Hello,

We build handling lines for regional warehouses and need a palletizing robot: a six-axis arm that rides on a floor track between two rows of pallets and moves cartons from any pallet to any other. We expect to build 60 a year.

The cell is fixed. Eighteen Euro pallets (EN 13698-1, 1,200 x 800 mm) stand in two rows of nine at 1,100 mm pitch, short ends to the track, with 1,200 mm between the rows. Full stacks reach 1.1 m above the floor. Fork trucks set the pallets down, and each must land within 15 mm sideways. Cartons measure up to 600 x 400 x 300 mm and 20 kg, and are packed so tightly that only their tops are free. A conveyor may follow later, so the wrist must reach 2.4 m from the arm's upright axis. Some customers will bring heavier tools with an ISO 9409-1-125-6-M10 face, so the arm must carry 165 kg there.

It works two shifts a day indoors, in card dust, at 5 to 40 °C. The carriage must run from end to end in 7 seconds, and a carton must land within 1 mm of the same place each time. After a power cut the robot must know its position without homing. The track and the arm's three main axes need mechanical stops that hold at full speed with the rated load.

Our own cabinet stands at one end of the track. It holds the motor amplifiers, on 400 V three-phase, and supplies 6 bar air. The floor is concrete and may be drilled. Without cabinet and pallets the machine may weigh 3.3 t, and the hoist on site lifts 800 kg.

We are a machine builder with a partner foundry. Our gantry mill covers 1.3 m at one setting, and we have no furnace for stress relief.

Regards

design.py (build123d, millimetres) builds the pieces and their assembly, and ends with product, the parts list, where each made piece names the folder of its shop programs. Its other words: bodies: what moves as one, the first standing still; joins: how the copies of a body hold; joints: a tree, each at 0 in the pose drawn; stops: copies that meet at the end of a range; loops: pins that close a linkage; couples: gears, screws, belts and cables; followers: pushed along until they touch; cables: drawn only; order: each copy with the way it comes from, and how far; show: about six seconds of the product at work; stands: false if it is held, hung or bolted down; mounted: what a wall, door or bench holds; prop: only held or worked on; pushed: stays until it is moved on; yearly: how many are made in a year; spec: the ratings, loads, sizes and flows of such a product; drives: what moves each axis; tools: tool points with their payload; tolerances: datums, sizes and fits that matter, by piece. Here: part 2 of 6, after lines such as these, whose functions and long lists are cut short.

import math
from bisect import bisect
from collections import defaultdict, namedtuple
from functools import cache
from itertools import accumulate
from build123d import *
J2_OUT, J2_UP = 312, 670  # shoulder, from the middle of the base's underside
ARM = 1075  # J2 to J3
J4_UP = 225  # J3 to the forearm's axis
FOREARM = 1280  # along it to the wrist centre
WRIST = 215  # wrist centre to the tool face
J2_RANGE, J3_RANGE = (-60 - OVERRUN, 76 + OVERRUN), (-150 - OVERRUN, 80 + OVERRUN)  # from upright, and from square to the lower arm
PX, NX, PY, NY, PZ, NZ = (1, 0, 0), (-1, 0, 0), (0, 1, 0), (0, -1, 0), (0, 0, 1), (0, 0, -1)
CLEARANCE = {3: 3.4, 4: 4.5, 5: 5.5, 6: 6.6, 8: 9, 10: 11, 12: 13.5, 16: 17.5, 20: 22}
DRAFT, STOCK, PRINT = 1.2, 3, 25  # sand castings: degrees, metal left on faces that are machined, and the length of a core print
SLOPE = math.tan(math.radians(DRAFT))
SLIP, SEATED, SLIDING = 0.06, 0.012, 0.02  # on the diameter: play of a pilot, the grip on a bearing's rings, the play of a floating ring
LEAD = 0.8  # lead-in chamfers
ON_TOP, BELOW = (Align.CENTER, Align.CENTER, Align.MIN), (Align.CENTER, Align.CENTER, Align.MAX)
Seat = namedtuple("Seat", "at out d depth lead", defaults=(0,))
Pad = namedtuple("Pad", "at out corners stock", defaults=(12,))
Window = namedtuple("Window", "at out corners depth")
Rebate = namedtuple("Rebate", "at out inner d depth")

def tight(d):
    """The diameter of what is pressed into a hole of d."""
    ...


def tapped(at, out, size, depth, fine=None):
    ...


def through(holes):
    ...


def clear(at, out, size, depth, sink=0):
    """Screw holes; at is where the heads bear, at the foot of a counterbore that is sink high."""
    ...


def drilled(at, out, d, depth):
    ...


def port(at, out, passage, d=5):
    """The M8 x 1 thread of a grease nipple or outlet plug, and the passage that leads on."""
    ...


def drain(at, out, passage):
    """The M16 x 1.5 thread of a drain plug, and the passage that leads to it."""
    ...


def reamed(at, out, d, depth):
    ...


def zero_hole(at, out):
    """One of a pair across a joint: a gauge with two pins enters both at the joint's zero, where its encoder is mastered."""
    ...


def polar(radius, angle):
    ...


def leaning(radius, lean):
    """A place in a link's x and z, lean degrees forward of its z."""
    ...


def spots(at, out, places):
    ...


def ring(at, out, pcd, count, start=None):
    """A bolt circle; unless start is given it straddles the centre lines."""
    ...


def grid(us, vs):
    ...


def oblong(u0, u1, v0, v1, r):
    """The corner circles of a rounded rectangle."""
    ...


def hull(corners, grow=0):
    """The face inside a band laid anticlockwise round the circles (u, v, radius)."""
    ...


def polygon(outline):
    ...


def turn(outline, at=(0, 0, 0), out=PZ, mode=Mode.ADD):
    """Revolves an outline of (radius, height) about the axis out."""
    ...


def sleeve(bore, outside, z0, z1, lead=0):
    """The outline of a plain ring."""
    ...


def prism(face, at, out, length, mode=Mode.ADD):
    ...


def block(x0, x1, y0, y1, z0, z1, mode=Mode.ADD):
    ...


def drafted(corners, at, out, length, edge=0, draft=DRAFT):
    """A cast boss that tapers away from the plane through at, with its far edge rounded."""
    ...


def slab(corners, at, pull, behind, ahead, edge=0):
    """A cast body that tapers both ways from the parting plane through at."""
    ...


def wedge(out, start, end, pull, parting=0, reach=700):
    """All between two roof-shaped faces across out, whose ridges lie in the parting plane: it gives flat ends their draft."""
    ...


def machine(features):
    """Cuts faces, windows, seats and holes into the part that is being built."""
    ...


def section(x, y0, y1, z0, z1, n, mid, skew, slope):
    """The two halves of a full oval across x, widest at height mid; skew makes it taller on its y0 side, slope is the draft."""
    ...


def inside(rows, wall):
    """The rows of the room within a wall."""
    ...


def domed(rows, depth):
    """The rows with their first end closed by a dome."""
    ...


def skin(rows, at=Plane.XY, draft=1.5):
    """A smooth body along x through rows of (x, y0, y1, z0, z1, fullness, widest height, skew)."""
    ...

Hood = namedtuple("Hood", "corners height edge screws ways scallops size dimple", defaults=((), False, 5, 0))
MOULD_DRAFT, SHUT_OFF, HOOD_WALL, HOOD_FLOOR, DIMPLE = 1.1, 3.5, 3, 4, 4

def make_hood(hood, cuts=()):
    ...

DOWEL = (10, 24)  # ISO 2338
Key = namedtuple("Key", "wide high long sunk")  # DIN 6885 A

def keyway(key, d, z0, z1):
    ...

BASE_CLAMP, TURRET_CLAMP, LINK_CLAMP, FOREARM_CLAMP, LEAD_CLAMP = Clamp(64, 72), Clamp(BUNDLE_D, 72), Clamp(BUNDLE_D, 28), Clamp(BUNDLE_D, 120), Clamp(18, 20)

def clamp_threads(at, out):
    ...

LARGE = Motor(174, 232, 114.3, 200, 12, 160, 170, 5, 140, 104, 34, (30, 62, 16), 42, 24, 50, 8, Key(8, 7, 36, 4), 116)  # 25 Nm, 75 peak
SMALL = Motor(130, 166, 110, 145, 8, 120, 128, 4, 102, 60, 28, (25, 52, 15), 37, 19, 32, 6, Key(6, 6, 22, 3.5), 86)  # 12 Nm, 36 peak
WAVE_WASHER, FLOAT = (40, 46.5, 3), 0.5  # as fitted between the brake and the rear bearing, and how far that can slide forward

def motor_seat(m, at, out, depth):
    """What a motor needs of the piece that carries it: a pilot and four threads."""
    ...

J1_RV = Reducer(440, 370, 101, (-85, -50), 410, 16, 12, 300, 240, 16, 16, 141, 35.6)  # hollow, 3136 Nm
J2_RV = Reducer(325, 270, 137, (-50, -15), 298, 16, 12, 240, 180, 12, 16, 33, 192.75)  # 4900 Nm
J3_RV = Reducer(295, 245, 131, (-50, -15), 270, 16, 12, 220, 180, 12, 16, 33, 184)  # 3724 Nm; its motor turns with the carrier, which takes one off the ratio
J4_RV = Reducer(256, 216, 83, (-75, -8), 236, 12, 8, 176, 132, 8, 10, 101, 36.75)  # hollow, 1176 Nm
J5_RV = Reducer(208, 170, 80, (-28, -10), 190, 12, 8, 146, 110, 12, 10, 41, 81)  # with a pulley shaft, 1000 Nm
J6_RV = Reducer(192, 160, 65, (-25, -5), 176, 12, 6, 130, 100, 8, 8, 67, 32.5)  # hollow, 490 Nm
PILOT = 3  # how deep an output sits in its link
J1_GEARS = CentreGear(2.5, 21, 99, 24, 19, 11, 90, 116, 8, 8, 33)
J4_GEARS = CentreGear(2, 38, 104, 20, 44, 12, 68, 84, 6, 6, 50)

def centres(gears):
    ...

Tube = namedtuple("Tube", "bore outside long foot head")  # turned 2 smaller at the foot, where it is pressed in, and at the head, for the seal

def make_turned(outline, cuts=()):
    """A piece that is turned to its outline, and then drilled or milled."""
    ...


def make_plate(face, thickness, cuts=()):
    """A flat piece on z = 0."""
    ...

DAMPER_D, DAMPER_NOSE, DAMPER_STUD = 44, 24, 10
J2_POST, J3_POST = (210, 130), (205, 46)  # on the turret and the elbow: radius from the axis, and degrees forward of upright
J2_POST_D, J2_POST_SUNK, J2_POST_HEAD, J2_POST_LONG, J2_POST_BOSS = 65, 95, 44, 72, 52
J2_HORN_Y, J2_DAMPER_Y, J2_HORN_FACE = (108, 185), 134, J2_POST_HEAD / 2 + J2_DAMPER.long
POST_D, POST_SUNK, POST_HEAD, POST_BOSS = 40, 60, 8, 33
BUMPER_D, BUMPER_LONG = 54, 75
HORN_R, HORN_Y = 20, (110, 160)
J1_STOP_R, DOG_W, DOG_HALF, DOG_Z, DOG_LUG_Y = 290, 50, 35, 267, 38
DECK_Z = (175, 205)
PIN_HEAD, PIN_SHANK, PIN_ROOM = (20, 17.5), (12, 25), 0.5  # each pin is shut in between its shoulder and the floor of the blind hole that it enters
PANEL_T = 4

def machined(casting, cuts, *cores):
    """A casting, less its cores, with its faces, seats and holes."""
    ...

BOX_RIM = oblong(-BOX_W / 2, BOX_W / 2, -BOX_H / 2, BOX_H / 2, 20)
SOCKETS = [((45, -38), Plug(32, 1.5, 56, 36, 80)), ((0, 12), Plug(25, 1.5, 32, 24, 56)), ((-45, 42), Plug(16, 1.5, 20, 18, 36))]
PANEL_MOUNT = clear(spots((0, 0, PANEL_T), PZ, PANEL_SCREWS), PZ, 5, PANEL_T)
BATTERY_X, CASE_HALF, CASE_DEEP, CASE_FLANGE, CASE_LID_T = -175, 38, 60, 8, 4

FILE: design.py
CELL_D, CELL_LONG, CELL_TIP, CELLS = 34.2, 61.5, 1.5, grid((-18, 18), (-18, 18))  # IEC LR20
CELL_Z = CASE_FLANGE - CELL_LONG - 1
BATTERY_MOUNT = clear(spots((0, 0, CASE_FLANGE), PZ, grid((-30, 30), (-56, 56))), PZ, 4, CASE_FLANGE)
LID_THREADS = tapped(spots((0, 0, CASE_FLANGE), PZ, [(0, -44), (0, 44)]), PZ, 4, CASE_FLANGE)
LID_MOUNT = clear([(u, v, CASE_LID_T) for u, v, _ in LID_THREADS.at], PZ, 4, CASE_LID_T)
BATTERY_WINDOW = Window((BATTERY_X, 0, PANEL_T), PZ, oblong(-CASE_HALF - 0.5, CASE_HALF + 0.5, -CASE_HALF - 0.5, CASE_HALF + 0.5, 8), PANEL_T)
PANEL_CUTS = [PANEL_MOUNT, BATTERY_WINDOW, through(tapped([(BATTERY_X + u, v, PANEL_T) for u, v, _ in BATTERY_MOUNT.at], PZ, 4, PANEL_T)),
              *(through(tapped([(*at, PANEL_T)], PZ, p.thread, PANEL_T, p.pitch)) for at, p in SOCKETS)]


def make_connector_panel():
    return make_plate(hull(BOX_RIM), PANEL_T, PANEL_CUTS)


def make_battery_box():
    """z = 0 is the panel's face; its contacts are left off."""
    with BuildPart() as case:
        prism(hull(oblong(-42, 42, -63, 63, 6)), (0, 0, 0), PZ, CASE_FLANGE)
        prism(hull(oblong(-CASE_HALF, CASE_HALF, -CASE_HALF, CASE_HALF, 8)), (0, 0, 0), NZ, CASE_DEEP)
        machine([drilled(spots((0, 0, CASE_FLANGE), PZ, CELLS), PZ, CELL_D + 0.6, CASE_FLANGE - CELL_Z), BATTERY_MOUNT, LID_THREADS._replace(pitch=0)])
    return case.part


def make_battery_lid():
    with BuildPart() as lid:
        prism(hull(oblong(-42, 42, -50, 50, 6)), (0, 0, 0), PZ, CASE_LID_T)
        with Locations(*CELLS):
            Cylinder(6, CASE_FLANGE - CELL_Z - CELL_LONG, align=BELOW)
        machine([LID_MOUNT])
    return lid.part


def make_cell():
    return make_turned([(0, 0), (CELL_D / 2, 0, 1), (CELL_D / 2, CELL_LONG - CELL_TIP, 1), (4.5, CELL_LONG - CELL_TIP), (4.5, CELL_LONG), (0, CELL_LONG)])


# ---------------------------------------------------------------- turret: x forward, y left, origin as the base's
TURRET_Z, TURRET_R, TURRET_TOP = DECK_Z[1] - J1_RV.flange[0], 262, 386
GEAR_ROOM_R, GEAR_ROOM_TOP = 180, 366
J1_MOTOR_ANGLE, J1_MOTOR_Z = -107.5, 390
J1_MOTOR_AT = (*polar(centres(J1_GEARS), J1_MOTOR_ANGLE), J1_MOTOR_Z)
BARREL_R, BARREL_Y = 180, (-75, 85)  # the J2 motor's face, and the rim
LINK_Y = 105  # the lower arm's right face
J2_FACE_Y = LINK_Y + PILOT
PIVOT, PIVOT_D, PIVOT_Y = (-330, 640), 60, (-62, 40)  # the balancer's pin
REAR_ARM_Y = (-40, 10)
REAR_PANEL, REAR_PANEL_DEEP = [(-235, 660, 24), (-150, 622, 20), (95, 622, 20), (95, 704, 24)], 10  # sunk into the rear arm, under the rib along its top edge
J1_SEAL = (80, 100, 10)
J2_CASE_Y = J2_FACE_Y + J2_RV.flange[0]

TURRET_CUTS = [Pad((0, 0, TURRET_Z), NZ, [(0, 0, 226)]), Seat((0, 0, TURRET_Z), NZ, J1_RV.body, 17, LEAD), Seat((0, 0, GEAR_ROOM_TOP - 1), NZ, J1_SEAL[1], J1_SEAL[2] + 2, LEAD),
               Seat((0, 0, GEAR_ROOM_TOP + J1_SEAL[2] + 1), NZ, 86, 36), tapped(ring((0, 0, TURRET_Z), NZ, J1_RV.case_pcd, J1_RV.case_screws), NZ, 12, 24),
               Pad(J1_MOTOR_AT, PZ, oblong(-96, 96, -100, 89, 8), 14), *motor_seat(LARGE, J1_MOTOR_AT, PZ, 20), Seat((*J1_MOTOR_AT[:2], J1_MOTOR_Z - 4), PZ, 68, 26),
               Pad((J2_OUT, BARREL_Y[1], J2_UP), PY, [(0, 0, BARREL_R + 2)]), Seat((J2_OUT, BARREL_Y[1], J2_UP), PY, J2_RV.outside + 2, BARREL_Y[1] - J2_CASE_Y), Seat((J2_OUT, J2_CASE_Y, J2_UP), PY, J2_RV.body, 24, LEAD),
               tapped(ring((J2_OUT, J2_CASE_Y, J2_UP), PY, J2_RV.case_pcd, J2_RV.case_screws), PY, 12, 24),
               Pad((PIVOT[0], PIVOT_Y[1], PIVOT[1]), PY, [(0, 0, 54)]), Seat((PIVOT[0], PIVOT_Y[1], PIVOT[1]), PY, PIVOT_D, 52, LEAD),
               Pad((J2_OUT, BARREL_Y[0], J2_UP), NY, [(0, 0, 128)]), *motor_seat(LARGE, (J2_OUT, BARREL_Y[0], J2_UP), NY, 20), Seat((J2_OUT, BARREL_Y[0] + 4, J2_UP), NY, 60, 30),
               Pad((PIVOT[0], PIVOT_Y[0], PIVOT[1]), NY, [(0, 0, 54)]), Seat((PIVOT[0], PIVOT_Y[0], PIVOT[1]), NY, PIVOT_D, 52, LEAD)]
J1_NIPPLE, J2_NIPPLE = (-90, 110, TURRET_TOP - 2), (J2_OUT + BARREL_R, -20, J2_UP)  # on the motors' sides of the reducers
J2_POST_AT = (J2_OUT + leaning(*J2_POST)[0], BARREL_Y[1], J2_UP + leaning(*J2_POST)[1])
J2_LUG = [(J2_OUT + 60, J2_UP - 110, 45), (*J2_POST_AT[::2], J2_POST_BOSS), (J2_OUT + 110, J2_UP - 50, 45)]
TURRET_CLAMP_AT, LEAD_CLAMPS_AT = (58, 150, 393), [(-140, REAR_ARM_Y[0], 500), (96, REAR_ARM_Y[0], 515)]
TOOLING_HOLES = drilled([p for start in (30, 34, 38) for p in ring((0, 0, TURRET_Z + 77), PZ, 484, 6, start)], PZ, 7.5, 74)
SLING_HOLES = drilled([(x, REAR_ARM_Y[1], 570) for x in (-90, 20)], PY, 22, REAR_ARM_Y[1] - REAR_ARM_Y[0] + 1)
TURRET_CUTS += [Pad((0, BARREL_Y[1], 0), PY, [(u, v, r + 1) for u, v, r in J2_LUG]), Seat(J2_POST_AT, PY, J2_POST_D, J2_POST_SUNK + 1, LEAD),
                *port(J2_NIPPLE, PX, 56, 6), *port(J1_NIPPLE, PZ, 24), clamp_threads([TURRET_CLAMP_AT], PZ), clamp_threads(LEAD_CLAMPS_AT, NY),
                zero_hole((0, TURRET_R + 0.5, 335), PY), zero_hole((J2_OUT + BARREL_R - 1, 70, J2_UP), PX), TOOLING_HOLES, SLING_HOLES]


def turret_casting():
    parting, shoulder = (0, 0, 0), (J2_OUT, J2_UP)
    with BuildPart() as table:
        turn([(0, TURRET_Z - 10), (TURRET_R - 40, TURRET_Z - 10), (TURRET_R - 38, TURRET_Z + 1), (TURRET_R - 14, TURRET_Z + 6), (TURRET_R, TURRET_Z + 24), (TURRET_R, 354), (TURRET_R - 34, 362), (195, TURRET_TOP + 4), (0, TURRET_TOP + 4)])
        fillet(table.edges().filter_by(GeomType.CIRCLE).filter_by(lambda e: e.radius > TURRET_R - 35), 10)
        add(wedge(PZ, TURRET_Z - 6, TURRET_TOP, PY), mode=Mode.INTERSECT)
    with BuildPart() as horn:
        prism(hull([(-150, 0, 105), (-222, -236, 26), (-40, -50, 198)]), (0, 0, TURRET_Z + 14), PZ, 70)
        add(wedge(PZ, TURRET_Z + 20, 368, PY), mode=Mode.INTERSECT)
        block(-400, 400, 0, 400, 0, 500, Mode.SUBTRACT)
        fillet(horn.edges().filter_by(lambda e: e.bounding_box().size.Z < 10 and e.center().Y < -21), 16)
    with BuildPart() as pad:
        x, y, _ = J1_MOTOR_AT
        prism(hull([(x - 58, y - 58, 32), (x + 58, y - 58, 32), (x + 64, 0, 30), (x - 64, 0, 30)]), (0, 0, 340), PZ, 70)
        add(wedge(PZ, 300, J1_MOTOR_Z + 7, PY), mode=Mode.INTERSECT)
    with BuildPart() as casting:
        add(slab([(130, 365, 35), (215, 352, 32), (*shoulder, BARREL_R - 14)], parting, PY, 54, 70, 14))  # pedestal
        add(drafted([(150, 425, 22), (222, 420, 22), (*shoulder, BARREL_R - 42)], (0, 72, 0), NY, 66, 8, 2), mode=Mode.SUBTRACT)
        add(slab([(*PIVOT, 66), (-195, 372, 40), (200, 372, 30), (*shoulder, 122)], parting, PY, -REAR_ARM_Y[0], REAR_ARM_Y[1], 8))  # rear arm
        add(drafted(REAR_PANEL, (0, REAR_ARM_Y[0] + REAR_PANEL_DEEP, 0), NY, REAR_PANEL_DEEP + 1, draft=-30), mode=Mode.SUBTRACT)
        add(slab([(*PIVOT, 52)], parting, PY, STOCK - PIVOT_Y[0], PIVOT_Y[1] + STOCK, 3))
        add(drafted([(*shoulder, BARREL_R)], parting, NY, 68, 26) + drafted([(*shoulder, BARREL_R)], parting, PY, BARREL_Y[1] + STOCK))
        add(drafted([(*shoulder, 126)], parting, NY, STOCK - BARREL_Y[0], 2))
        add(slab(J2_LUG, parting, PY, J2_POST_SUNK + 15 - BARREL_Y[1], BARREL_Y[1] + STOCK, 2))
        add(slab(oblong(-J1_STOP_R - DOG_HALF - 3, -200, TURRET_Z + 16, TURRET_TOP - 6, 8), parting, PY, DOG_LUG_Y, DOG_LUG_Y, 5))  # J1's dog and its lug
        add(slab(oblong(-J1_STOP_R - DOG_HALF, DOG_HALF - J1_STOP_R, DOG_Z, TURRET_Z + 40, 6), parting, PY, DOG_W / 2, DOG_W / 2, 2))
        x, y, z = TURRET_CLAMP_AT
        add(slab(oblong(x - 18, x + 18, z - 23, z + 3, 6), parting, PY, 10, y + 16, 2))  # rib under the harness's clamp
        add(table.part), add(horn.part), add(pad.part)
        window = [(-62, 462, 56), (32, 462, 56)]  # the harness rises here
        add(drafted(window, parting, NY, 60, draft=-3) + drafted(window, parting, PY, 60, draft=-3), mode=Mode.SUBTRACT)
    return casting.part


def turret_cores():
    """The J1 gear room, the room for the J2 reducer, the pivot's hole, and the seat of J2's post."""
    rim = BARREL_Y[1] + STOCK
    with BuildPart() as gear_room:
        turn([(0, TURRET_Z - 40), (GEAR_ROOM_R + 1, TURRET_Z - 40), (GEAR_ROOM_R + 1, TURRET_Z + 36), (GEAR_ROOM_R + 30, TURRET_Z + 36, 6), (GEAR_ROOM_R + 30, GEAR_ROOM_TOP - 16, 4),
              (GEAR_ROOM_R - 4, GEAR_ROOM_TOP), (62, GEAR_ROOM_TOP), (60, GEAR_ROOM_TOP - 1), (0, GEAR_ROOM_TOP - 1)])
        add(wedge(PZ, TURRET_Z - 6 - PRINT, TURRET_TOP + 9, PY), mode=Mode.INTERSECT)
    with BuildPart() as barrel:
        turn([(0, rim + PRINT), (159, rim + PRINT), (160, rim), (159, J2_CASE_Y + STOCK), (132, J2_CASE_Y + STOCK), (129.5, -46, 8), (0, -46)], (J2_OUT, 0, J2_UP), PY)
    seat = slab([(*J2_POST_AT[::2], J2_POST_D / 2 - 2)], (0, 0, 0), PY, J2_POST_SUNK - BARREL_Y[1] - 1, rim + PRINT)
    return [gear_room.part, barrel.part, slab([(*PIVOT, PIVOT_D / 2 - STOCK)], (0, 0, 0), PY, PRINT - PIVOT_Y[0], PIVOT_Y[1] + PRINT), seat]


def make_turret():
    return machined(turret_casting(), TURRET_CUTS, *turret_cores())


# ---------------------------------------------------------------- lower arm: origin on J2, z toward J3
ARM_LEFT, ARM_PARTING, ARM_WALL, HUB_R, HEAD_R = 255, 150, 16, 166, 172
ARM_ROWS = [(s, back, front, LINK_Y + 4, left, 4.5, ARM_PARTING, 0) for s, back, front, left in
            ((0, -152, 152, 249), (130, -142, 118, 249), (300, -132, 92, 249), (540, -130, 82, 247), (780, -136, 90, 249), (950, -146, 128, 249), (ARM, -154, 154, 249))]
ARM_PLANE = Plane((0, 0, 0), PZ, PY)
BALANCER_Y, EAR_R, EAR_ANGLE, EAR_T, EAR_PIN, EAR_ROUND = ARM_PARTING, 205, 175, 40, 30, 36
EAR = polar(EAR_R, EAR_ANGLE)
HUB_FLOOR = 150
J3_FACE_Y = 95
J3_CASE_Y = J3_FACE_Y - J3_RV.flange[0]
# Covers over the harness's ways in and out, from the joint's axis along the arm
LID = [(0, 0, 124), (0, 195, 55)]
LID_SCREWS = [*(polar(116, a) for a in (30, 150, 225, 315)), (0, 240)]
ARM_COVER = Hood(LID, 62, 16, LID_SCREWS, (), True)
# Under each cover a clamp stands on a bridge between the joint's opening and the harness's hole, and its ring stands out through the cover's roof
BRIDGE, ROOF_HOLE = 147, (0, 168, 27)
ARM_OPENINGS = [(0, 0, 107), (0, 75, 55)], [(0, 195, 33)]
ARM_CLAMPS_AT = [(0, ARM_LEFT, BRIDGE), (0, ARM_LEFT, ARM - BRIDGE)]
CORE_FULLNESS = 5.5  # squarer than the skin, so that the corners are no thicker than the wall
J2_OUTLET, ELBOW_ZERO_Z = (0, HUB_FLOOR, 0), 12
HEADS_ROOM = Rebate((0, LINK_Y, 0), NY, J2_RV.case_pcd - 30, 2 * HUB_R + 4, 3)  # the hub clears the screws of the J2 reducer's case


def from_end(corners, end, grow=0):
    """An outline at the hub (end 0), or turned round at the head (end 1)."""
    return [(-u, ARM - v, *(r + grow for r in size)) if end else (u, v, *(r + grow for r in size)) for u, v, *size in corners]


def at_post(lean):
    """The frame in which J2's post stands on z, when the arm leans so far; x points forward round the hub."""
    return Rot(0, J2_POST[1] - lean, 0)


def damper_seat(lean, side):
    """Where a J2 damper stands on its horn, square to the drafted face."""
    face = J2_HORN_FACE + (ARM_PARTING - J2_DAMPER_Y) * SLOPE
    return at_post(lean) * Location(Plane((side * face, J2_DAMPER_Y, J2_POST[0]), z_dir=(-side, -SLOPE, 0)))


def j2_horn(lean, side, root):
    """A horn's outline: its tip, the foot of its face, and the circle on which its back ends."""
    tip, foot = (J2_HORN_FACE + 15, J2_POST[0] + 10, 15), (J2_HORN_FACE + 10, HUB_R - 40, 10)
    return [(p.X, p.Z, r) for u, v, r in (tip, foot, root)[::side] for p in [(at_post(lean) * Pos(side * u, 0, v)).position]]


J2_HORNS = [j2_horn(J2_RANGE[0], 1, (112, 52, 40)), j2_horn(J2_RANGE[1], -1, (150, 195, 20))]  # the rear one passes under the balancer's rod
DAMPER_SEATS = [damper_seat(lean, side) for lean, side in zip(J2_RANGE, (1, -1))]
J2_OUTPUT_SCREWS = clear(ring((0, HUB_FLOOR, 0), PY, J2_RV.pcd, J2_RV.screws), PY, 16, HUB_FLOOR - J2_FACE_Y)
ARM_CUTS = [Pad((0, LINK_Y, 0), NY, [(0, 0, HUB_R + 2)]), Seat((0, LINK_Y, 0), NY, J2_RV.output, PILOT, LEAD),
            Pad((0, LINK_Y, ARM), NY, [(0, 0, HEAD_R + 2)]), Seat((0, LINK_Y, ARM), NY, J3_RV.outside + 2, J3_CASE_Y - LINK_Y), Seat((0, J3_CASE_Y, ARM), NY, J3_RV.body, 24, LEAD),
            tapped(ring((0, J3_CASE_Y, ARM), NY, J3_RV.case_pcd, J3_RV.case_screws), NY, 12, 24), Seat((EAR[0], BALANCER_Y - EAR_T / 2, EAR[1]), NY, EAR_PIN + 6, EAR_T, LEAD),
            *(Pad((0, ARM_LEFT, 0), PY, from_end(LID, end, 6)) for end in (0, 1)), Pad((0, HUB_FLOOR, 0), PY, [(0, 0, 104)], STOCK), J2_OUTPUT_SCREWS,
            tapped(spots((0, ARM_LEFT, 0), PY, from_end(LID_SCREWS, 0) + from_end(LID_SCREWS, 1)), PY, 5, 10), clamp_threads(ARM_CLAMPS_AT, PY), *port(J2_OUTLET, PY, HUB_FLOOR - J2_FACE_Y + 1),
            zero_hole((HUB_R, 125, 0), PX), zero_hole((-HEAD_R, 125, ARM + ELBOW_ZERO_Z), NX),
            *(tapped([tuple(seat.position)], tuple(Plane(seat).z_dir), 8, DAMPER_STUD + 3) for seat in DAMPER_SEATS), HEADS_ROOM]


def horns(z, radius, first, last):
    """The outlines of the two horns at height z, between which a stop's post swings from the lean first to the lean last."""
    touch = 2 * math.degrees(math.asin((BUMPER_D / 2 + HORN_R) / 2 / radius))
    return [[(u, z + v, r) for at, aside, r in ((radius, touch, HORN_R), (radius - 60, touch + 10, HORN_R + 18)) for u, v in [leaning(at, lean + side * aside)]] for lean, side in ((first, -1), (last, 1))]


def arm_casting():
    parting, right = (0, ARM_PARTING, 0), ARM_PARTING - LINK_Y + STOCK
    with BuildPart() as casting:
        add(skin(ARM_ROWS, ARM_PLANE))
        for end, r in ((0, HUB_R), (1, HEAD_R)):
            add(drafted([(0, ARM * end, r)], parting, NY, right, 2) + drafted([(0, ARM * end, r)], parting, PY, ARM_LEFT - ARM_PARTING - 3, 28))
            add(drafted(from_end(LID, end, 5), (0, ARM_LEFT - 50, 0), PY, 50 + STOCK))
        add(slab([(*EAR, EAR_ROUND), (*polar(HUB_R - EAR_ROUND, EAR_ANGLE), EAR_ROUND)], parting, PY, EAR_T / 2, EAR_T / 2, 3))
        for pair, (right_y, left_y) in ((J2_HORNS, J2_HORN_Y), (horns(ARM, J3_POST[0], *(J3_POST[1] + end for end in J3_RANGE)), HORN_Y)):
            for horn in pair:
                add(slab(horn, parting, PY, ARM_PARTING - right_y, left_y - ARM_PARTING, 4))
    return casting.part


def arm_core():
    rows = [(*row[:5], CORE_FULLNESS, *row[6:]) for row in inside(ARM_ROWS, ARM_WALL)]
    with BuildPart() as core:
        add(skin([(110, -80, 80, 146, 222, *rows[0][5:]), (190, rows[2][1] + 4, 80, *rows[2][3:]), *rows[2:5], (ARM - 100, -126, 108, *rows[4][3:])], ARM_PLANE))
        prism(hull([(0, ARM, HEAD_R - 16)]), (0, 0, 0), PY, ARM_LEFT, Mode.SUBTRACT)
        turn([(0, HUB_FLOOR + 2), (142, HUB_FLOOR + 2, 10), (140, ARM_LEFT - 22, 22), (0, ARM_LEFT - 22)], out=PY)
        turn([(0, LINK_Y - PRINT), (144.5, LINK_Y - PRINT), (145.5, LINK_Y - STOCK), (144.5, J3_CASE_Y - STOCK), (120, J3_CASE_Y - STOCK), (119, ARM_LEFT - 20, 4), (0, ARM_LEFT - 20)], (0, 0, ARM), PY)
        for opening, end in grid(ARM_OPENINGS, (0, 1)):
            add(drafted(from_end(opening, end), (0, 195, 0), PY, ARM_LEFT - 195 + PRINT))
    return core.part


def make_lower_arm():
    return machined(arm_casting(), ARM_CUTS, arm_core())


def make_arm_cover():
    with BuildPart() as cover:
        add(make_hood(ARM_COVER))
        add(drafted([ROOF_HOLE], (0, 0, ARM_COVER.height - HOOD_WALL), PZ, HOOD_WALL, draft=MOULD_DRAFT), mode=Mode.SUBTRACT)
    return cover.part


# ---------------------------------------------------------------- balancer: origin on its pivot, x toward the lower arm's ear
# The housing's top is flat and falls toward the front, to clear the lower arm when that runs back into its damper
BALANCER_ROWS = [(u, low, high, -left, right, n, 0, 0) for u, low, high, left, right, n in
                 ((-177, -82, 116, 104, 100, 3), (0, -95, 138, 104, 103, 4.6), (170, -104, 120, 146, 126, 8), (345, -100, 92, 160, 135, 8))]
BALANCER_PLANE = Plane((0, 0, 0), PX, NY)
BALANCER_WALL, BALANCER_DOME, BALANCER_FRONT, BALANCER_HUB, BALANCER_REAR = 12, 97, 335, 107, -165
BALANCER_FLATS = (-131, 156)  # it rests on these while it is bored
BUSH, BUSH_PROUD = (PIVOT_D, 68, 50), 3  # ISO 2795; their ends stand out, and locate the housing
BALANCER_CAP_T, BALANCER_CAP = 20, oblong(-126, 150, -92, 88, 40)
BALANCER_SCREWS = grid((-98, 120), (-52, 58))
GAS_D, GAS_BORE, GAS_ROD, GAS_REAR, GAS_ENDS, GAS_PISTON = 130, 63, 40, 52, 11, 16
# The piston runs in a liner, and pushes the gas over the liner's front end into a jacket round it, so that the pull rises little. The room behind the piston breathes
GAS_LINER, GAS_JACKET, GAS_HEAD, GAS_WAY, GAS_BREATHER = 73, 116, 28, 4, 4
GAS_STROKE = BALANCER_FRONT - GAS_REAR - 2 * GAS_ENDS - GAS_PISTON
GAS_PCD, CLEVIS_W, CLEVIS_R = 112, 84, 35
SHORTEST = math.dist(PIVOT, (J2_OUT, J2_UP)) - EAR_R
BALANCER_CUTS = [Pad((BALANCER_FRONT, 0, 0), PX, oblong(-140, 166, -108, 124, 20)), tapped(spots((BALANCER_FRONT, 0, 0), PX, BALANCER_SCREWS), PX, 12, 22),
                 *(cut for out in (PY, NY) for at in [(0, out[1] * BALANCER_HUB, 0)] for cut in (Pad(at, out, [(0, 0, 54)]), Seat(at, out, BUSH[1], BUSH[2] - BUSH_PROUD, LEAD)))]
SIDE_VENTS = (130, 150, 170, 190)
VENT_BOSS = oblong(-154, -128, -63, -45, 3)  # a flat under the dome, on which the lower rear vents start
VENTS = [drilled(spots((BALANCER_REAR, 0, 0), NX, grid((-22, 0, 22), (-55, 55))), NX, 9, 70), drilled([(x, BALANCER_FLATS[0], -55) for x in SIDE_VENTS], NY, 9, 45), drilled([(x, BALANCER_FLATS[1], -55) for x in SIDE_VENTS], PY, 9, 50)]


def balancer_casting():
    with BuildPart() as casting:
        add(skin(domed(BALANCER_ROWS, BALANCER_DOME), BALANCER_PLANE))
        add(wedge(PX, -300, BALANCER_FRONT + 5, PY), mode=Mode.INTERSECT)
        block(BALANCER_REAR, BALANCER_FRONT + 10, *BALANCER_FLATS, -200, 200, Mode.INTERSECT)
        add(slab([(0, 0, 52)], (0, 0, 0), PY, BALANCER_HUB + STOCK, BALANCER_HUB + STOCK, 2))
        add(slab(VENT_BOSS, (0, 0, 0), PY, 30, 30, 2))
    return casting.part


def balancer_core():
    rows = inside(BALANCER_ROWS, BALANCER_WALL)
    with BuildPart() as core:
        add(skin(domed([(BALANCER_REAR + BALANCER_WALL, *rows[0][1:]), *rows[1:]], BALANCER_DOME - 2 * BALANCER_WALL), BALANCER_PLANE))
        split(bisect_by=Plane.YZ.offset(BALANCER_FRONT - 32), keep=Keep.BOTTOM)
        prism(hull([(0, 0, GAS_D / 2 + 5)]), (250, 0, 0), PX, 150)
        add(wedge(PX, -300, BALANCER_FRONT + 2 * PRINT, PY), mode=Mode.INTERSECT)
        prism(hull([(0, 0, 49)]), (0, -150, 0), PY, 300, Mode.SUBTRACT)
        add(slab([(0, 0, BUSH[1] / 2 - 2)], (0, 0, 0), PY, BALANCER_HUB + PRINT, BALANCER_HUB + PRINT))
    return core.part


def make_balancer_housing():
    return machined(balancer_casting(), BALANCER_CUTS + VENTS, balancer_core())


CAP_MOUNT = clear(spots((0, 0, BALANCER_CAP_T), PZ, BALANCER_SCREWS), PZ, 12, BALANCER_CAP_T)
GAS_MOUNT = clear(ring((0, 0, BALANCER_CAP_T), PZ, GAS_PCD, 4, 0), PZ, 10, BALANCER_CAP_T)
VALVE_AT = polar(50, 300)  # the charging valve stands out through the cap, under the clevis
BALANCER_CAP_CUTS = [CAP_MOUNT, GAS_MOUNT, drilled([(*VALVE_AT, BALANCER_CAP_T)], PZ, 22, BALANCER_CAP_T), drilled([(0, 0, BALANCER_CAP_T)], PZ, 62, BALANCER_CAP_T)]
VALVE_THREAD = tapped([(*VALVE_AT, BALANCER_FRONT)], PZ, 10, 9, 1)
CHARGING_VALVE = [(0, -8), (5, -8), (5, 0), (9.5, 0), (9.5, 10), (6, 10), (6, 22), (9, 22), (9, 37, 1), (0, 37)]
GAS_THREADS = tapped(ring((0, 0, BALANCER_FRONT), PZ, GAS_PCD, 4, 0), PZ, 10, 17)
ROD_THREAD, CLEVIS_BACK, ROD_LOCK = 30, 80, 25  # a set screw of that length locks the rod's thread


def make_balancer_cap():
    return make_plate(hull(BALANCER_CAP), BALANCER_CAP_T, BALANCER_CAP_CUTS)


def make_gas_cylinder():
    front, rod, liner = BALANCER_FRONT, GAS_ROD / 2 + 0.03, GAS_LINER / 2
    floor, roof, head = GAS_REAR + GAS_ENDS, front - GAS_ENDS, front - GAS_HEAD
    with BuildPart() as cylinder:
        turn([(0, GAS_REAR), (GAS_D / 2, GAS_REAR, 4), (GAS_D / 2, front, 1), (30.5, front), (30.5, front + 12, 1), (rod, front + 12), (rod, roof),
              (GAS_BORE / 2, roof), (GAS_BORE / 2, floor), (0, floor)])
        turn([(liner, floor), (GAS_JACKET / 2, floor), (GAS_JACKET / 2, head), (liner + GAS_WAY, head), (liner + GAS_WAY, roof), (0, roof), (0, roof - GAS_WAY), (liner, roof - GAS_WAY)], mode=Mode.SUBTRACT)
        machine([GAS_THREADS, VALVE_THREAD, drilled(VALVE_THREAD.at, PZ, 8, GAS_HEAD), drilled([(0, 0, GAS_REAR)], NZ, GAS_BREATHER, GAS_ENDS)])
    return cylinder.part


def make_gas_rod():
    """Piston and rod; z = 0 is the middle of the clevis pin."""
    piston = GAS_REAR + GAS_ENDS + 2 - SHORTEST
    with BuildPart() as rod:
        turn([(0, piston), (GAS_BORE / 2 - 0.03, piston), (GAS_BORE / 2 - 0.03, piston + GAS_PISTON), (GAS_ROD / 2, piston + GAS_PISTON), (GAS_ROD / 2, -CLEVIS_BACK), (ROD_THREAD / 2, -CLEVIS_BACK), (ROD_THREAD / 2, 30 - CLEVIS_BACK), (0, 30 - CLEVIS_BACK)])
    return rod.part


CLEVIS = [(-14, 10 - CLEVIS_BACK, 10), (14, 10 - CLEVIS_BACK, 10), (0, 0, CLEVIS_R)]

CLEVIS_CUTS = [Seat((0, CLEVIS_W / 2, 0), PY, EAR_PIN, CLEVIS_W, 0.5), Window((0, 0, CLEVIS_R), PZ, oblong(-52, 52, -EAR_T / 2 - 1, EAR_T / 2 + 1, 12), CLEVIS_R + CLEVIS_BACK - 32),
               through(tapped([(0, 0, -CLEVIS_BACK)], NZ, ROD_THREAD, 32, 2)), through(tapped([(0, CLEVIS_W / 2, 16 - CLEVIS_BACK)], PY, 8, (CLEVIS_W - ROD_THREAD) / 2 + 1))]


def make_clevis():
    with BuildPart() as clevis:
        prism(hull(CLEVIS), (0, -CLEVIS_W / 2, 0), PY, CLEVIS_W)
        machine(CLEVIS_CUTS)
    return clevis.part


PIVOT_LONG = BALANCER_Y + BALANCER_HUB + BUSH_PROUD + 0.5 - PIVOT_Y[0]
PIVOT_PIN = [(0, -8), (39, -8, 2), (39, 0), (tight(PIVOT_D) / 2, 0), (tight(PIVOT_D) / 2, PIVOT_Y[1] - PIVOT_Y[0] - 1), ((PIVOT_D - 0.08) / 2, PIVOT_Y[1] - PIVOT_Y[0]), ((PIVOT_D - 0.08) / 2, PIVOT_LONG, 1), (0, PIVOT_LONG)]
PIVOT_PIN_CUTS = [tapped([(0, 0, PIVOT_LONG)], PZ, 16, 30)]
PIVOT_WASHER = [(CLEARANCE[16] / 2, 0), (40, 0, 0.5), (40, 8, 0.5), (CLEARANCE[16] / 2, 8)]
CLEVIS_PIN = [(0, -6), (20, -6, 1), (20, 0), ((EAR_PIN - SLIP) / 2, 0), ((EAR_PIN - SLIP) / 2, CLEVIS_W, 1), (0, CLEVIS_W)]
CLEVIS_PIN_CUTS = [tapped([(0, 0, CLEVIS_W)], PZ, 10, 20)]


def make_pivot_pin():
    return make_turned(PIVOT_PIN, PIVOT_PIN_CUTS)


def make_pivot_washer():
    return make_turned(PIVOT_WASHER)


def make_clevis_pin():
    return make_turned(CLEVIS_PIN, CLEVIS_PIN_CUTS)


# ---------------------------------------------------------------- elbow: origin on J3, x along the forearm
ELBOW_PARTING, ELBOW_R, J3_MOTOR_Y = 65, 150, 35
GEAR_CASE_X, GEAR_CASE_R, MOTOR_EAR_T = (265, 365), 136, 28
J4_MOTOR_ANGLE = 35
J4_MOTOR_AT = (GEAR_CASE_X[0], polar(centres(J4_GEARS), J4_MOTOR_ANGLE)[0], J4_UP + polar(centres(J4_GEARS), J4_MOTOR_ANGLE)[1])
J4_FACE_X = GEAR_CASE_X[1] - J4_RV.flange[0]
J4_FLOOR_X, J4_SEAL = GEAR_CASE_X[0] + 10, (62, 80, 8)
SHELF_Z, SHELF_X, SHELF_Y = 178, -165, -GEAR_CASE_R
SHELF = Location((0, ELBOW_PARTING, SHELF_Z), (DRAFT, 0, 0)) * Pos(0, -ELBOW_PARTING, 0)  # its top has the casting's draft
CASE_RIB, CASE_RIB_T = [(195, 80), (J4_FLOOR_X - 5, 80), (J4_FLOOR_X - 5, 138)], 32  # it leads the forearm's weight from the gear case's rim into the web
ELBOW_CLAMP_AT = (185, ELBOW_PARTING, SHELF_Z)  # the harness comes in here, in the middle of its swing about J3
# The wrist's cables lie loose on the shelf in a hairpin, back to the cable box and forward again into J4: its bend's centre and radius, and its height
HAIRPIN_AT, HAIRPIN_R, HAIRPIN_Z = (-112, -10), 68, LINK_CLAMP.stand
HAIRPIN_WAYS = (-38, 122), (HAIRPIN_AT[1], 178)  # middle and width of its notches, in front of the hood and behind it
# Three covers on the shelf; the J4 motor's plugs stand in a notch of the first, so that their leads stay inboard of the lower arm
TUBE_COVER = Hood(oblong(18, 256, -124, 46, 16), 128, 12, [(45, -40), (234, -102), (234, 25)],
                  [((17, HAIRPIN_WAYS[0][0]), NX, HAIRPIN_WAYS[0][1], 85), ((257, -2), PX, 70, 88), ((ELBOW_CLAMP_AT[0], 47), PY, 70, 60), ((64, 47), PY, 64, 150, 30)])
ELBOW_HOOD = Hood(oblong(-78, 15, -112, 94, 22), 112, 20, [(-32, -42), (-26, 70)], [((x, y), out, wide, 85) for x, out, (y, wide) in zip((16, -79), (PX, NX), HAIRPIN_WAYS)])
CABLE_BOX = Hood([(-185, -190, 22), (-118, -208, 22), (-103, -100, 22), (-103, 72, 22), (-185, 72, 22)], 88, 14, [(-110, 20), (-105, -114), (-142, -126)], [((-80, HAIRPIN_WAYS[1][0]), PX, HAIRPIN_WAYS[1][1], 78)])
J3_OUTPUT_SCREWS = clear(ring((0, J3_MOTOR_Y + 18, 0), NY, J3_RV.pcd, J3_RV.screws, 0), NY, 16, J3_FACE_Y - J3_MOTOR_Y - 18, 18)
J4_NIPPLE, J3_OUTLET_WAY = (325, -GEAR_CASE_R, J4_UP), (leaning(1, 195)[0], 0, leaning(1, 195)[1])
J3_OUTLET = tuple(Vector(J3_OUTLET_WAY) * ELBOW_R + Vector(0, ELBOW_PARTING))
J3_POST_AT = (leaning(*J3_POST)[0], J3_FACE_Y + PILOT, leaning(*J3_POST)[1])
TOOLING_HOLES = drilled([(190, 88, 70), (-112, 88, 124)], PY, 22, 46)
ELBOW_CUTS = [TOOLING_HOLES, Pad((0, J3_FACE_Y + PILOT, 0), PY, [(0, 0, 122)]), Seat((0, J3_FACE_Y + PILOT, 0), PY, J3_RV.output, PILOT, LEAD),
              Pad((0, J3_MOTOR_Y, 0), NY, [(0, 0, 121)]), *motor_seat(LARGE, (0, J3_MOTOR_Y, 0), NY, 22), Seat((0, J3_MOTOR_Y + 4, 0), NY, 60, 57), J3_OUTPUT_SCREWS,
              Pad((GEAR_CASE_X[1], 0, 0), PX, oblong(-140, 196, 82, 386, 24)), Seat((GEAR_CASE_X[1], 0, J4_UP), PX, J4_RV.body, 25, LEAD),
              Seat((J4_FLOOR_X, 0, J4_UP), PX, J4_SEAL[1], J4_SEAL[2], LEAD), Seat((J4_FLOOR_X - J4_SEAL[2], 0, J4_UP), PX, 68, 9),
              tapped(ring((GEAR_CASE_X[1], 0, J4_UP), PX, J4_RV.case_pcd, J4_RV.case_screws), PX, 8, 16),
              Pad(J4_MOTOR_AT, NX, oblong(-68, 80, -68, 80, 12)), *motor_seat(SMALL, J4_MOTOR_AT, NX, 16), Seat((GEAR_CASE_X[0] + 4, *J4_MOTOR_AT[1:]), NX, 86, 8),
              Pad(J3_POST_AT, PY, [(0, 0, POST_BOSS + 1)]), Seat(J3_POST_AT, PY, POST_D, POST_SUNK + 1, LEAD), *port(J4_NIPPLE, NY, 32), *drain(J3_OUTLET, J3_OUTLET_WAY, 126), clamp_threads([ELBOW_CLAMP_AT], PZ),
              zero_hole((SHELF_X, ELBOW_PARTING, ELBOW_ZERO_Z), NX), zero_hole((GEAR_CASE_X[1] - 15, -GEAR_CASE_R, J4_UP), NY),
              tapped([tuple((SHELF * Pos(*p)).position) for hood in (TUBE_COVER, ELBOW_HOOD, CABLE_BOX) for p in hood.screws], tuple(Plane(SHELF).z_dir), 5, 10)]


def elbow_casting():
    parting, (_, my, mz) = (0, ELBOW_PARTING, 0), J4_MOTOR_AT
    with BuildPart() as case:
        for corners, long in (([(my, mz, 66)], 120), ([(my + 50, mz - 50, 22), (my + 50, mz + 50, 22)], MOTOR_EAR_T + 10)):  # the motor's two outer screws go into an ear
            prism(hull([(0, J4_UP, GEAR_CASE_R), (ELBOW_PARTING, 146, 60), *corners, (ELBOW_PARTING, mz + 46, 29)]), (GEAR_CASE_X[0] - 10, 0, 0), PX, long)
        add(wedge(PX, GEAR_CASE_X[0] - 6, GEAR_CASE_X[1] + 6, PY, ELBOW_PARTING), mode=Mode.INTERSECT)
    with BuildPart() as rib:
        prism(polygon(CASE_RIB), (0, 0, SHELF_Z - CASE_RIB_T), PZ, CASE_RIB_T)
        add(wedge(PZ, SHELF_Z - CASE_RIB_T, SHELF_Z, PY, ELBOW_PARTING), mode=Mode.INTERSECT)
    with BuildPart() as casting:
        add(slab([(0, 0, ELBOW_R)], parting, PY, 26, 28, 8))
        add(slab([(0, 0, 119)], parting, PY, ELBOW_PARTING - J3_MOTOR_Y + STOCK, J3_FACE_Y + PILOT + STOCK - ELBOW_PARTING))
        add(slab([(0, 0, ELBOW_R - 8), (285, 112, 16), (285, 152, 16), (SHELF_X + 16, 152, 16), (SHELF_X + 16, 10, 16)], parting, PY, 20, 22, 6))  # web
        add(slab([(SHELF_X + 16, SHELF_Z - 16, 16), (290, SHELF_Z - 16, 16)], parting, PY, ELBOW_PARTING - SHELF_Y, 25, 5))
        add(slab([(165, 160, 14), (285, 112, 14), (285, 158, 14)], parting, PY, 150, 18, 5))  # gusset
        add(slab([(*J3_POST_AT[::2], POST_BOSS)], parting, PY, 40, J3_POST_AT[1] + STOCK - ELBOW_PARTING, 2))
        add(case.part), add(rib.part)
    return casting.part


def elbow_core():
    with BuildPart() as core:
        prism(hull([(0, J4_UP, J4_RV.body / 2 + 3), (*J4_MOTOR_AT[1:], 47)]), (J4_FLOOR_X, 0, 0), PX, GEAR_CASE_X[1] - 24 - J4_FLOOR_X)
        prism(hull([(0, J4_UP, J4_RV.body / 2 - STOCK)]), (J4_FLOOR_X, 0, 0), PX, 120)
        add(wedge(PX, 0, GEAR_CASE_X[1] + 6, PY, ELBOW_PARTING), mode=Mode.INTERSECT)
        prism(hull([(ELBOW_PARTING, J4_UP, 36)]), (GEAR_CASE_X[1], 0, 0), PX, 60)
        add(wedge(PX, 0, GEAR_CASE_X[1] + 2 * PRINT, PY, ELBOW_PARTING), mode=Mode.INTERSECT)
    return core.part


def make_elbow_housing():
    return machined(elbow_casting(), ELBOW_CUTS, elbow_core())


def make_tube_cover():
    return make_hood(TUBE_COVER)


def make_elbow_hood():
    return make_hood(ELBOW_HOOD)


OUTLET_AT, OUTLET_NECK = (-206.7, -55, 50), 10
OUTLET_THREAD = through(tapped([OUTLET_AT], NX, 20, HOOD_WALL + 1, 1.5))


def make_cable_box():
    return make_hood(CABLE_BOX, [OUTLET_THREAD])


def make_user_outlet():
    """Two sockets for the user's signals, on the cable box."""
    with BuildPart() as outlet:
        prism(hull(oblong(-22, 22, -45, 45, 6)), (0, 0, 0), PZ, 36)
        for v in (-24, 24):
            prism(hull([(0, v, 13)]), (0, 0, 36), PZ, 18)
        turn([(0, -OUTLET_NECK), (10, -OUTLET_NECK), (10, 0), (0, 0)])
    return outlet.part


# ---------------------------------------------------------------- forearm: origin on J4 above J3, x toward the wrist
NECK_D, FOREARM_X, NECK_WEB, NECK_ROOM, NECK_PCD = 226, 515, 22, 156, 194
NECK_LONG, NECK_SEAM = FOREARM_X - J4_FACE_X, 36
NECK = [(31, 0, LEAD), (J4_RV.output / 2, 0), (J4_RV.output / 2, -PILOT, LEAD), (NECK_D / 2, -PILOT, 2), (NECK_D / 2, NECK_SEAM, 1.5), (NECK_D / 2 - 2.5, NECK_SEAM), (NECK_D / 2 - 2.5, NECK_LONG, 1), (NECK_ROOM / 2, NECK_LONG, 1), (NECK_ROOM / 2, NECK_WEB), (31, NECK_WEB, LEAD)]
J4_OUTPUT_SCREWS = clear(ring((0, 0, NECK_WEB), PZ, J4_RV.pcd, J4_RV.screws), PZ, 10, NECK_WEB)
NECK_SCREWS = clear(ring((0, 0, NECK_LONG - 60), NZ, NECK_PCD + 2, 12), NZ, 10, 60, NECK_LONG - 60 + PILOT)
NECK_DOWELS, DOWEL_DEEP = [(-NECK_PCD / 2, 0), (NECK_PCD / 2, 0)], 14  # a round dowel and a diamond one locate the forearm
DIAMOND_HEAD, DIAMOND_SHANK = (DOWEL[0], DOWEL_DEEP - PIN_ROOM), (6, 12)
J4_OUTLET = (0, -NECK_D / 2, NECK_WEB / 2)
NECK_CUTS = [J4_OUTPUT_SCREWS, NECK_SCREWS, *(reamed([(*at, NECK_LONG)], PZ, d, DOWEL_DEEP) for at, (d, _) in zip(NECK_DOWELS, (DOWEL, DIAMOND_SHANK))),
             drilled([(0, -48, 0)], NZ, 7, J4_OUTLET[2]), *port(J4_OUTLET, NY, NECK_D / 2 - 44, 7), zero_hole((-NECK_D / 2, 0, 20), NX)]
J4_TUBE = Tube(54, 64, J4_FACE_X + NECK_WEB - GEAR_CASE_X[0] + 4, NECK_WEB, 22)
SIDE_Y, FORK_Y, THROAT_X, COVER_X = 140, 104, 1075, 580
FOREARM_ROWS = [(x, -wide, wide, -high, high, n, 0, skew) for x, wide, high, n, skew in
                ((FOREARM_X - 8, 112, 113, 2, 0), (560, 136, 111, 2.6, 0), (650, 182, 109, 4.2, 0), (730, 200, 108, 5, 0), (1000, 200, 108, 5, 0), (1130, 200, 103, 5, 0.12), (1230, 200, 98, 5, 0.23), (FOREARM, 200, 98, 5, 0.23))]
FOREARM_WALL, COVER_WALL, COVER_LUG = 12, 6, 7
FLUTE, FLUTE_Y = [(770, 0, 14), (FOREARM - 10, 0, 32)], 195  # a long shallow recess in each side cover, and its floor
BELT_PITCH, BELT_W, BELT_BACK, PULLEY_TEETH, BELT_Y, PULLEY_W = 8, 20, 2.2, (24, 32), 170, 26  # 8M
BELT_CENTRES = {-1: 328, 1: 488}  # J5 on the right with 880 of belt, J6 on the left with 1200
MOTOR_X = {side: FOREARM - c for side, c in BELT_CENTRES.items()}
PLATE_T, PLATE, PLATE_SCREWS = 10, oblong(-92, 130, -73, 73, 14), grid((-80, 118), (-52, 52))  # x toward the motor's plugs
MOTOR_WINDOW, HAND_HOLES = oblong(-68, 105, -67, 67, 12), grid((15, 75), (0,))
COVER_SCREWS = {-1: [*grid((700, 850, 1010, 1150), (-90, 90)), (FOREARM, -101), (FOREARM, 101), (FOREARM + 101, 0)],
                1: [*grid((700, 850, 1010), (-90, 90)), (1150, -72), (1150, 72), (FOREARM, -64), (FOREARM, 64), (FOREARM + 64, 0)]}
FORK_BEARING, FORK_BEARING_Y = (80, 110, 16), SIDE_Y - 19  # 61916, whose outer ring floats
J5_FACE_Y = -FORK_Y - J5_RV.flange[0]
J5_CASE_SCREWS = clear(ring((FOREARM, 10 - SIDE_Y, 0), NY, J5_RV.case_pcd, J5_RV.case_screws), NY, 8, SIDE_Y - FORK_Y - 10, 10)
FORK, THROAT_D = oblong(THROAT_X, FOREARM + 200, 5 - FORK_Y, FORK_Y, 45), 150
FLANGE_SEAT = Pad((FOREARM, -FORK_Y, 0), PY, [(0, 0, 116)], 10)
SERVICE_WINDOW = Window((0, -SIDE_Y, 0), NY, oblong(596, 690, -48, 48, 14), 24)  # under the right cover: a wrench reaches the J4 reducer's screws, with the wrist left on
FOREARM_CLAMP_AT = (600, FOREARM_CLAMP.stand, 0)


def make_neck():
    return make_turned(NECK, NECK_CUTS)


def at_motor(side, places):
    """Places on a motor plate, in the forearm's x and z."""
    return [(MOTOR_X[side] - side * u, -side * v, *r) for u, v, *r in places]


def side_cuts(side):
    out, at = (0, side, 0), (0, side * SIDE_Y, 0)
    return [Pad(at, out, oblong(COVER_X - 25, FOREARM + 130, -130, 130, 10), 62), Window(at, out, at_motor(side, MOTOR_WINDOW), 24),
            tapped(spots(at, out, at_motor(side, PLATE_SCREWS)), out, 8, 19), tapped(spots(at, out, COVER_SCREWS[side]), out, 5, 12),
            drilled(spots(at, out, at_motor(-side, HAND_HOLES)), out, 25, 24)]


FOREARM_CUTS = [*side_cuts(-1), Seat((FOREARM, -SIDE_Y, 0), NY, J5_RV.body, SIDE_Y - FORK_Y + 6), J5_CASE_SCREWS,
                *side_cuts(1), Seat((FOREARM, SIDE_Y, 0), PY, FORK_BEARING[1] + SLIDING, SIDE_Y - FORK_BEARING_Y + FLOAT, LEAD), Seat((FOREARM, FORK_BEARING_Y - FLOAT, 0), PY, FORK_BEARING[1] - 6, FORK_BEARING_Y - FORK_Y + 6),
                FLANGE_SEAT, SERVICE_WINDOW, Pad((FOREARM_X, 0, 0), NX, [(0, 0, 140)]),
                through(tapped([(FOREARM_CLAMP_AT[0], SIDE_Y, 0)], PY, 8, SIDE_Y - FOREARM_CLAMP.stand)), zero_hole((FOREARM, -114, 110), PZ),
                tapped(ring((FOREARM_X, 0, 0), NX, NECK_PCD + 2, 12), NX, 10, 23), reamed(spots((FOREARM_X, 0, 0), NX, NECK_DOWELS), NX, DOWEL[0], DOWEL_DEEP)]


@cache
def forearm_skin(wall=0):
    """The forearm with its covers; it ends round the J5 axis."""
    rows = inside(FOREARM_ROWS, wall)
    upper = section(*rows[-1], math.tan(math.radians(1.5)))[0]
    with BuildPart() as body:
        add(skin(rows))
        revolve(Face(Wire([upper, Edge.make_line(upper @ 1, upper @ 0)])), Axis((FOREARM, 0, 0), PY), 180)
    return body.part


def forearm_casting():
    with BuildPart() as casting:
        add(forearm_skin())
        add(Pos(FOREARM_X + 400, 0, 0) * wedge(PX, -405, 900, PZ), mode=Mode.INTERSECT)
        spare = [oblong(FOREARM_X, FOREARM + 200, *sorted((side * (SIDE_Y + 5), side * 300)), 14) for side in (-1, 1)]
        for corners in [*spare, FORK]:
            add(drafted(corners, (0, 0, 0), PZ, 130, draft=-DRAFT) + drafted(corners, (0, 0, 0), NZ, 130, draft=-DRAFT), mode=Mode.SUBTRACT)
    return casting.part


def forearm_core():
    with BuildPart() as core:
        add(skin(inside(FOREARM_ROWS, FOREARM_WALL)[:6]))
        prism(hull(oblong(FOREARM_X + 32, THROAT_X - 14, 20 - SIDE_Y, SIDE_Y - 20, 20)), (0, 0, -150), PZ, 300, Mode.INTERSECT)
        prism(hull([(0, 0, NECK_ROOM / 2 + 4)]), (FOREARM_X - 60, 0, 0), PX, 120)
        prism(hull([(0, 0, THROAT_D / 2)]), (THROAT_X - 40, 0, 0), PX, 120)
        add(wedge(PX, FOREARM_X - 2 * PRINT, THROAT_X + 2 * PRINT, PZ), mode=Mode.INTERSECT)
        for side in (-1, 1):
            (x0, *_), *_, (x1, *_) = sorted(at_motor(side, MOTOR_WINDOW))
            add(slab(oblong(x0 - 8, x1 + 8, *sorted((side * (SIDE_Y - 45), side * (SIDE_Y + PRINT))), 12), (0, 0, 0), PZ, 63, 63, 11))
    return core.part


def make_forearm():
    return machined(forearm_casting(), FOREARM_CUTS, forearm_core())


def cover_screws(side):
    return clear(spots((0, side * (SIDE_Y + COVER_LUG), 0), (0, side, 0), COVER_SCREWS[side]), (0, side, 0), 5, COVER_LUG, 2)


def scallops(side, y, wall):
    """The recesses for a cover's screws, which open toward its edge."""
    ways = [(u, v, Vector(max(u - FOREARM, 0), v).normalized() * 26) for u, v in COVER_SCREWS[side]]
    return [drafted([(u, v, 6.5 + wall), (u + way.X, v + way.Y, 14 + wall)], (0, side * y, 0), (0, side, 0), 80, draft=-DRAFT) for u, v, way in ways]


def flute(side, wall):
    return drafted([(u, v, r + wall / 2) for u, v, r in FLUTE], (0, side * (FLUTE_Y - wall), 0), (0, side, 0), 15, draft=-45)


def cover_cuts(side):
    return [Pad((0, side * SIDE_Y, 0), (0, -side, 0), oblong(COVER_X - 10, FOREARM + 125, -125, 125, 10)), cover_screws(side)]


def cover_casting(side):
    with BuildPart() as casting:
        add(forearm_skin())
        add(drafted(oblong(COVER_X, FOREARM + 200, -150, 150, 10), (0, side * (SIDE_Y - 2), 0), (0, side, 0), 80), mode=Mode.INTERSECT)
        add([*scallops(side, SIDE_Y + COVER_LUG + 1.5, 0), flute(side, 0)], mode=Mode.SUBTRACT)
    return casting.part


def cover_core(side):
    parting = (0, side * (SIDE_Y - 2), 0)
    with BuildPart() as core:
        add(forearm_skin(COVER_WALL))
        add(drafted(oblong(COVER_X + COVER_WALL, FOREARM + 200, -150, 150, 10), parting, (0, side, 0), 80), mode=Mode.INTERSECT)
        add([*scallops(side, SIDE_Y - 8, COVER_WALL - 1), flute(side, COVER_WALL)], mode=Mode.SUBTRACT)
        add(drafted(oblong(COVER_X + 70, FOREARM + 20, -40, 40, 20), parting, (0, -side, 0), PRINT))
    return core.part


def make_side_cover(side):
    return machined(cover_casting(side), cover_cuts(side), cover_core(side))


PLATE_MOUNT = clear(spots((0, 0, PLATE_T), PZ, PLATE_SCREWS), PZ, 8, PLATE_T)
PLATE_SLOTS = [Window((u, v, PLATE_T), PZ, [(-2, 0, 4.5), (2, 0, 4.5)], PLATE_T) for u, v in PLATE_SCREWS]  # to tension the belt
PLATE_CUTS = [*PLATE_SLOTS, Seat((0, 0, PLATE_T), PZ, SMALL.spigot, PLATE_T), through(tapped(ring((0, 0, PLATE_T), PZ, SMALL.pcd, 4), PZ, 8, PLATE_T))]


def make_motor_plate():
    return make_plate(hull(PLATE), PLATE_T, PLATE_CUTS)


def pulley_r(teeth):
    return teeth * BELT_PITCH / 2 / math.pi - 0.69


def make_pulley(teeth, hub, seat):
    """It stands on a shaft's shoulder, with its teeth hub higher up, and its washer's face seat above the shoulder."""
    r, top = pulley_r(teeth), hub + PULLEY_W
    with BuildPart() as pulley:
        turn(sleeve(SMALL.end, 2 * r, hub, top))
        with Locations((0, 0, hub)), PolarLocations(r - 0.9, teeth):
            Cylinder(2.6, PULLEY_W, align=ON_TOP, mode=Mode.SUBTRACT)
        if hub:
            turn(sleeve(SMALL.end, 36, 0, hub))
        if teeth == PULLEY_TEETH[0]:
            turn(sleeve(40, 2 * r + 6, hub, hub + 2)), turn(sleeve(40, 2 * r + 6, top - 2, top))
        turn(sleeve(0, 32, seat, top), mode=Mode.SUBTRACT)
        keyway(SMALL.key, SMALL.end, 0, seat)
    return pulley.part


def make_belt(side):
    band = [(-BELT_CENTRES[side], 0, pulley_r(PULLEY_TEETH[0])), (0, 0, pulley_r(PULLEY_TEETH[1]))]
    with BuildPart() as belt:
        prism(hull(band, BELT_BACK) - hull(band, 0.02), (0, -BELT_W / 2, 0), PY, BELT_W)
    return belt.part


# ---------------------------------------------------------------- wrist: origin at its centre, x along J6, y along J5
WRIST_HUB_R, WRIST_LEFT, WRIST_R, WRIST_TOP = 88, 98, 100, -92
J6_FACE_X = WRIST - 25
J6_CASE_X = J6_FACE_X + J6_RV.flange[0]
WRIST_BEARING, SHAFT_BEARING, J6_SEAL = (65, 100, 18), (25, 47, 12), (38, 52, 7)  # 6013, 6005
J6_BEARING_X = 50
SLEEVE_NOSE, SLEEVE_PCD = 56, 67
GREASE_WAY, GREASE_WAY_Y = 30, J5_FACE_Y + 8
BEVEL_MODULE, BEVEL_TEETH, BEVEL_FACE, BEVEL_BACK = 2.5, (18, 36), 14, (62, 42)  # back faces, from the apex
BEVEL_BORE, BEVEL_KEY, STUB_KEY = (14, 48), Key(5, 5, 20, 3), Key(6, 6, 16, 3.5)
STUB_Y, STUB_LONG = BELT_Y - PULLEY_W / 2, 19  # the driven pulleys' shaft ends
J6_TUBE = Tube(30, 40, WRIST - 8 - WRIST_TOP, 17, 20)
WRIST_CUTS = [Pad((0, J5_FACE_Y - PILOT, 0), NY, [(0, 0, WRIST_HUB_R + 1)]), Seat((0, J5_FACE_Y - PILOT, 0), NY, J5_RV.output, PILOT, LEAD), tapped(ring((0, J5_FACE_Y, 0), NY, J5_RV.pcd, J5_RV.screws), NY, 10, 15),
              Pad((0, WRIST_LEFT, 0), PY, [(0, 0, WRIST_HUB_R + 1)]), Seat((0, WRIST_LEFT, 0), PY, SLEEVE_NOSE, 22, LEAD), tapped(ring((0, WRIST_LEFT, 0), PY, SLEEVE_PCD, 6), PY, 5, 12),
              Pad((J6_CASE_X, 0, 0), PX, [(0, 0, WRIST_R + 2)]), Seat((J6_CASE_X, 0, 0), PX, J6_RV.body, 42, LEAD), Seat((J6_CASE_X - 42, 0, 0), PX, 104, J6_CASE_X - 42 - J6_BEARING_X - WRIST_BEARING[2]),
              Seat((J6_BEARING_X + WRIST_BEARING[2], 0, 0), PX, WRIST_BEARING[1] - SEATED, WRIST_BEARING[2]), Seat((J6_BEARING_X, 0, 0), PX, 95, 8), tapped(ring((J6_CASE_X, 0, 0), PX, J6_RV.case_pcd, J6_RV.case_screws), PX, 6, 14),
              Pad((WRIST_TOP, 0, 0), NX, [(0, 0, 44)]), Seat((WRIST_TOP, 0, 0), NX, J6_SEAL[1], J6_SEAL[2], LEAD), Seat((WRIST_TOP + J6_SEAL[2], 0, 0), NX, 44, 26)]
J6_NIPPLE, J5_OUTLET = (0, 0, WRIST_HUB_R), (0, 0, -WRIST_HUB_R)  # the bevel gears' room lies behind J5's output, and before the open 6013 and the J6 reducer
WRIST_CUTS += [*port(J6_NIPPLE, PZ, 44), *port(J5_OUTLET, NZ, 44), zero_hole((0, -60, WRIST_HUB_R), PZ), zero_hole((J6_CASE_X - 15, 0, WRIST_R), PZ)]


def wrist_casting():
    with BuildPart() as hub:
        turn([(0, -100), (WRIST_HUB_R, -100), (WRIST_HUB_R, 60), (70, WRIST_LEFT + 10), (0, WRIST_LEFT + 10)], out=PY)
        add(wedge(PY, J5_FACE_Y - PILOT - 4, WRIST_LEFT + 4, PZ), mode=Mode.INTERSECT)
    with BuildPart() as barrel:
        turn([(0, -110), (38, -110), (44, -80), (70, -20), (74, 60), (78, 98), (WRIST_R, 124), (WRIST_R, J6_CASE_X + 10), (0, J6_CASE_X + 10)], out=PX)
        fillet(barrel.edges().filter_by(GeomType.CIRCLE).filter_by(lambda e: 80 < e.arc_center.X < 130), 14)
        add(wedge(PX, WRIST_TOP - 4, J6_CASE_X + 4.5, PZ), mode=Mode.INTERSECT)
    with BuildPart() as casting:
        add(hub.part), add(barrel.part)
    return casting.part
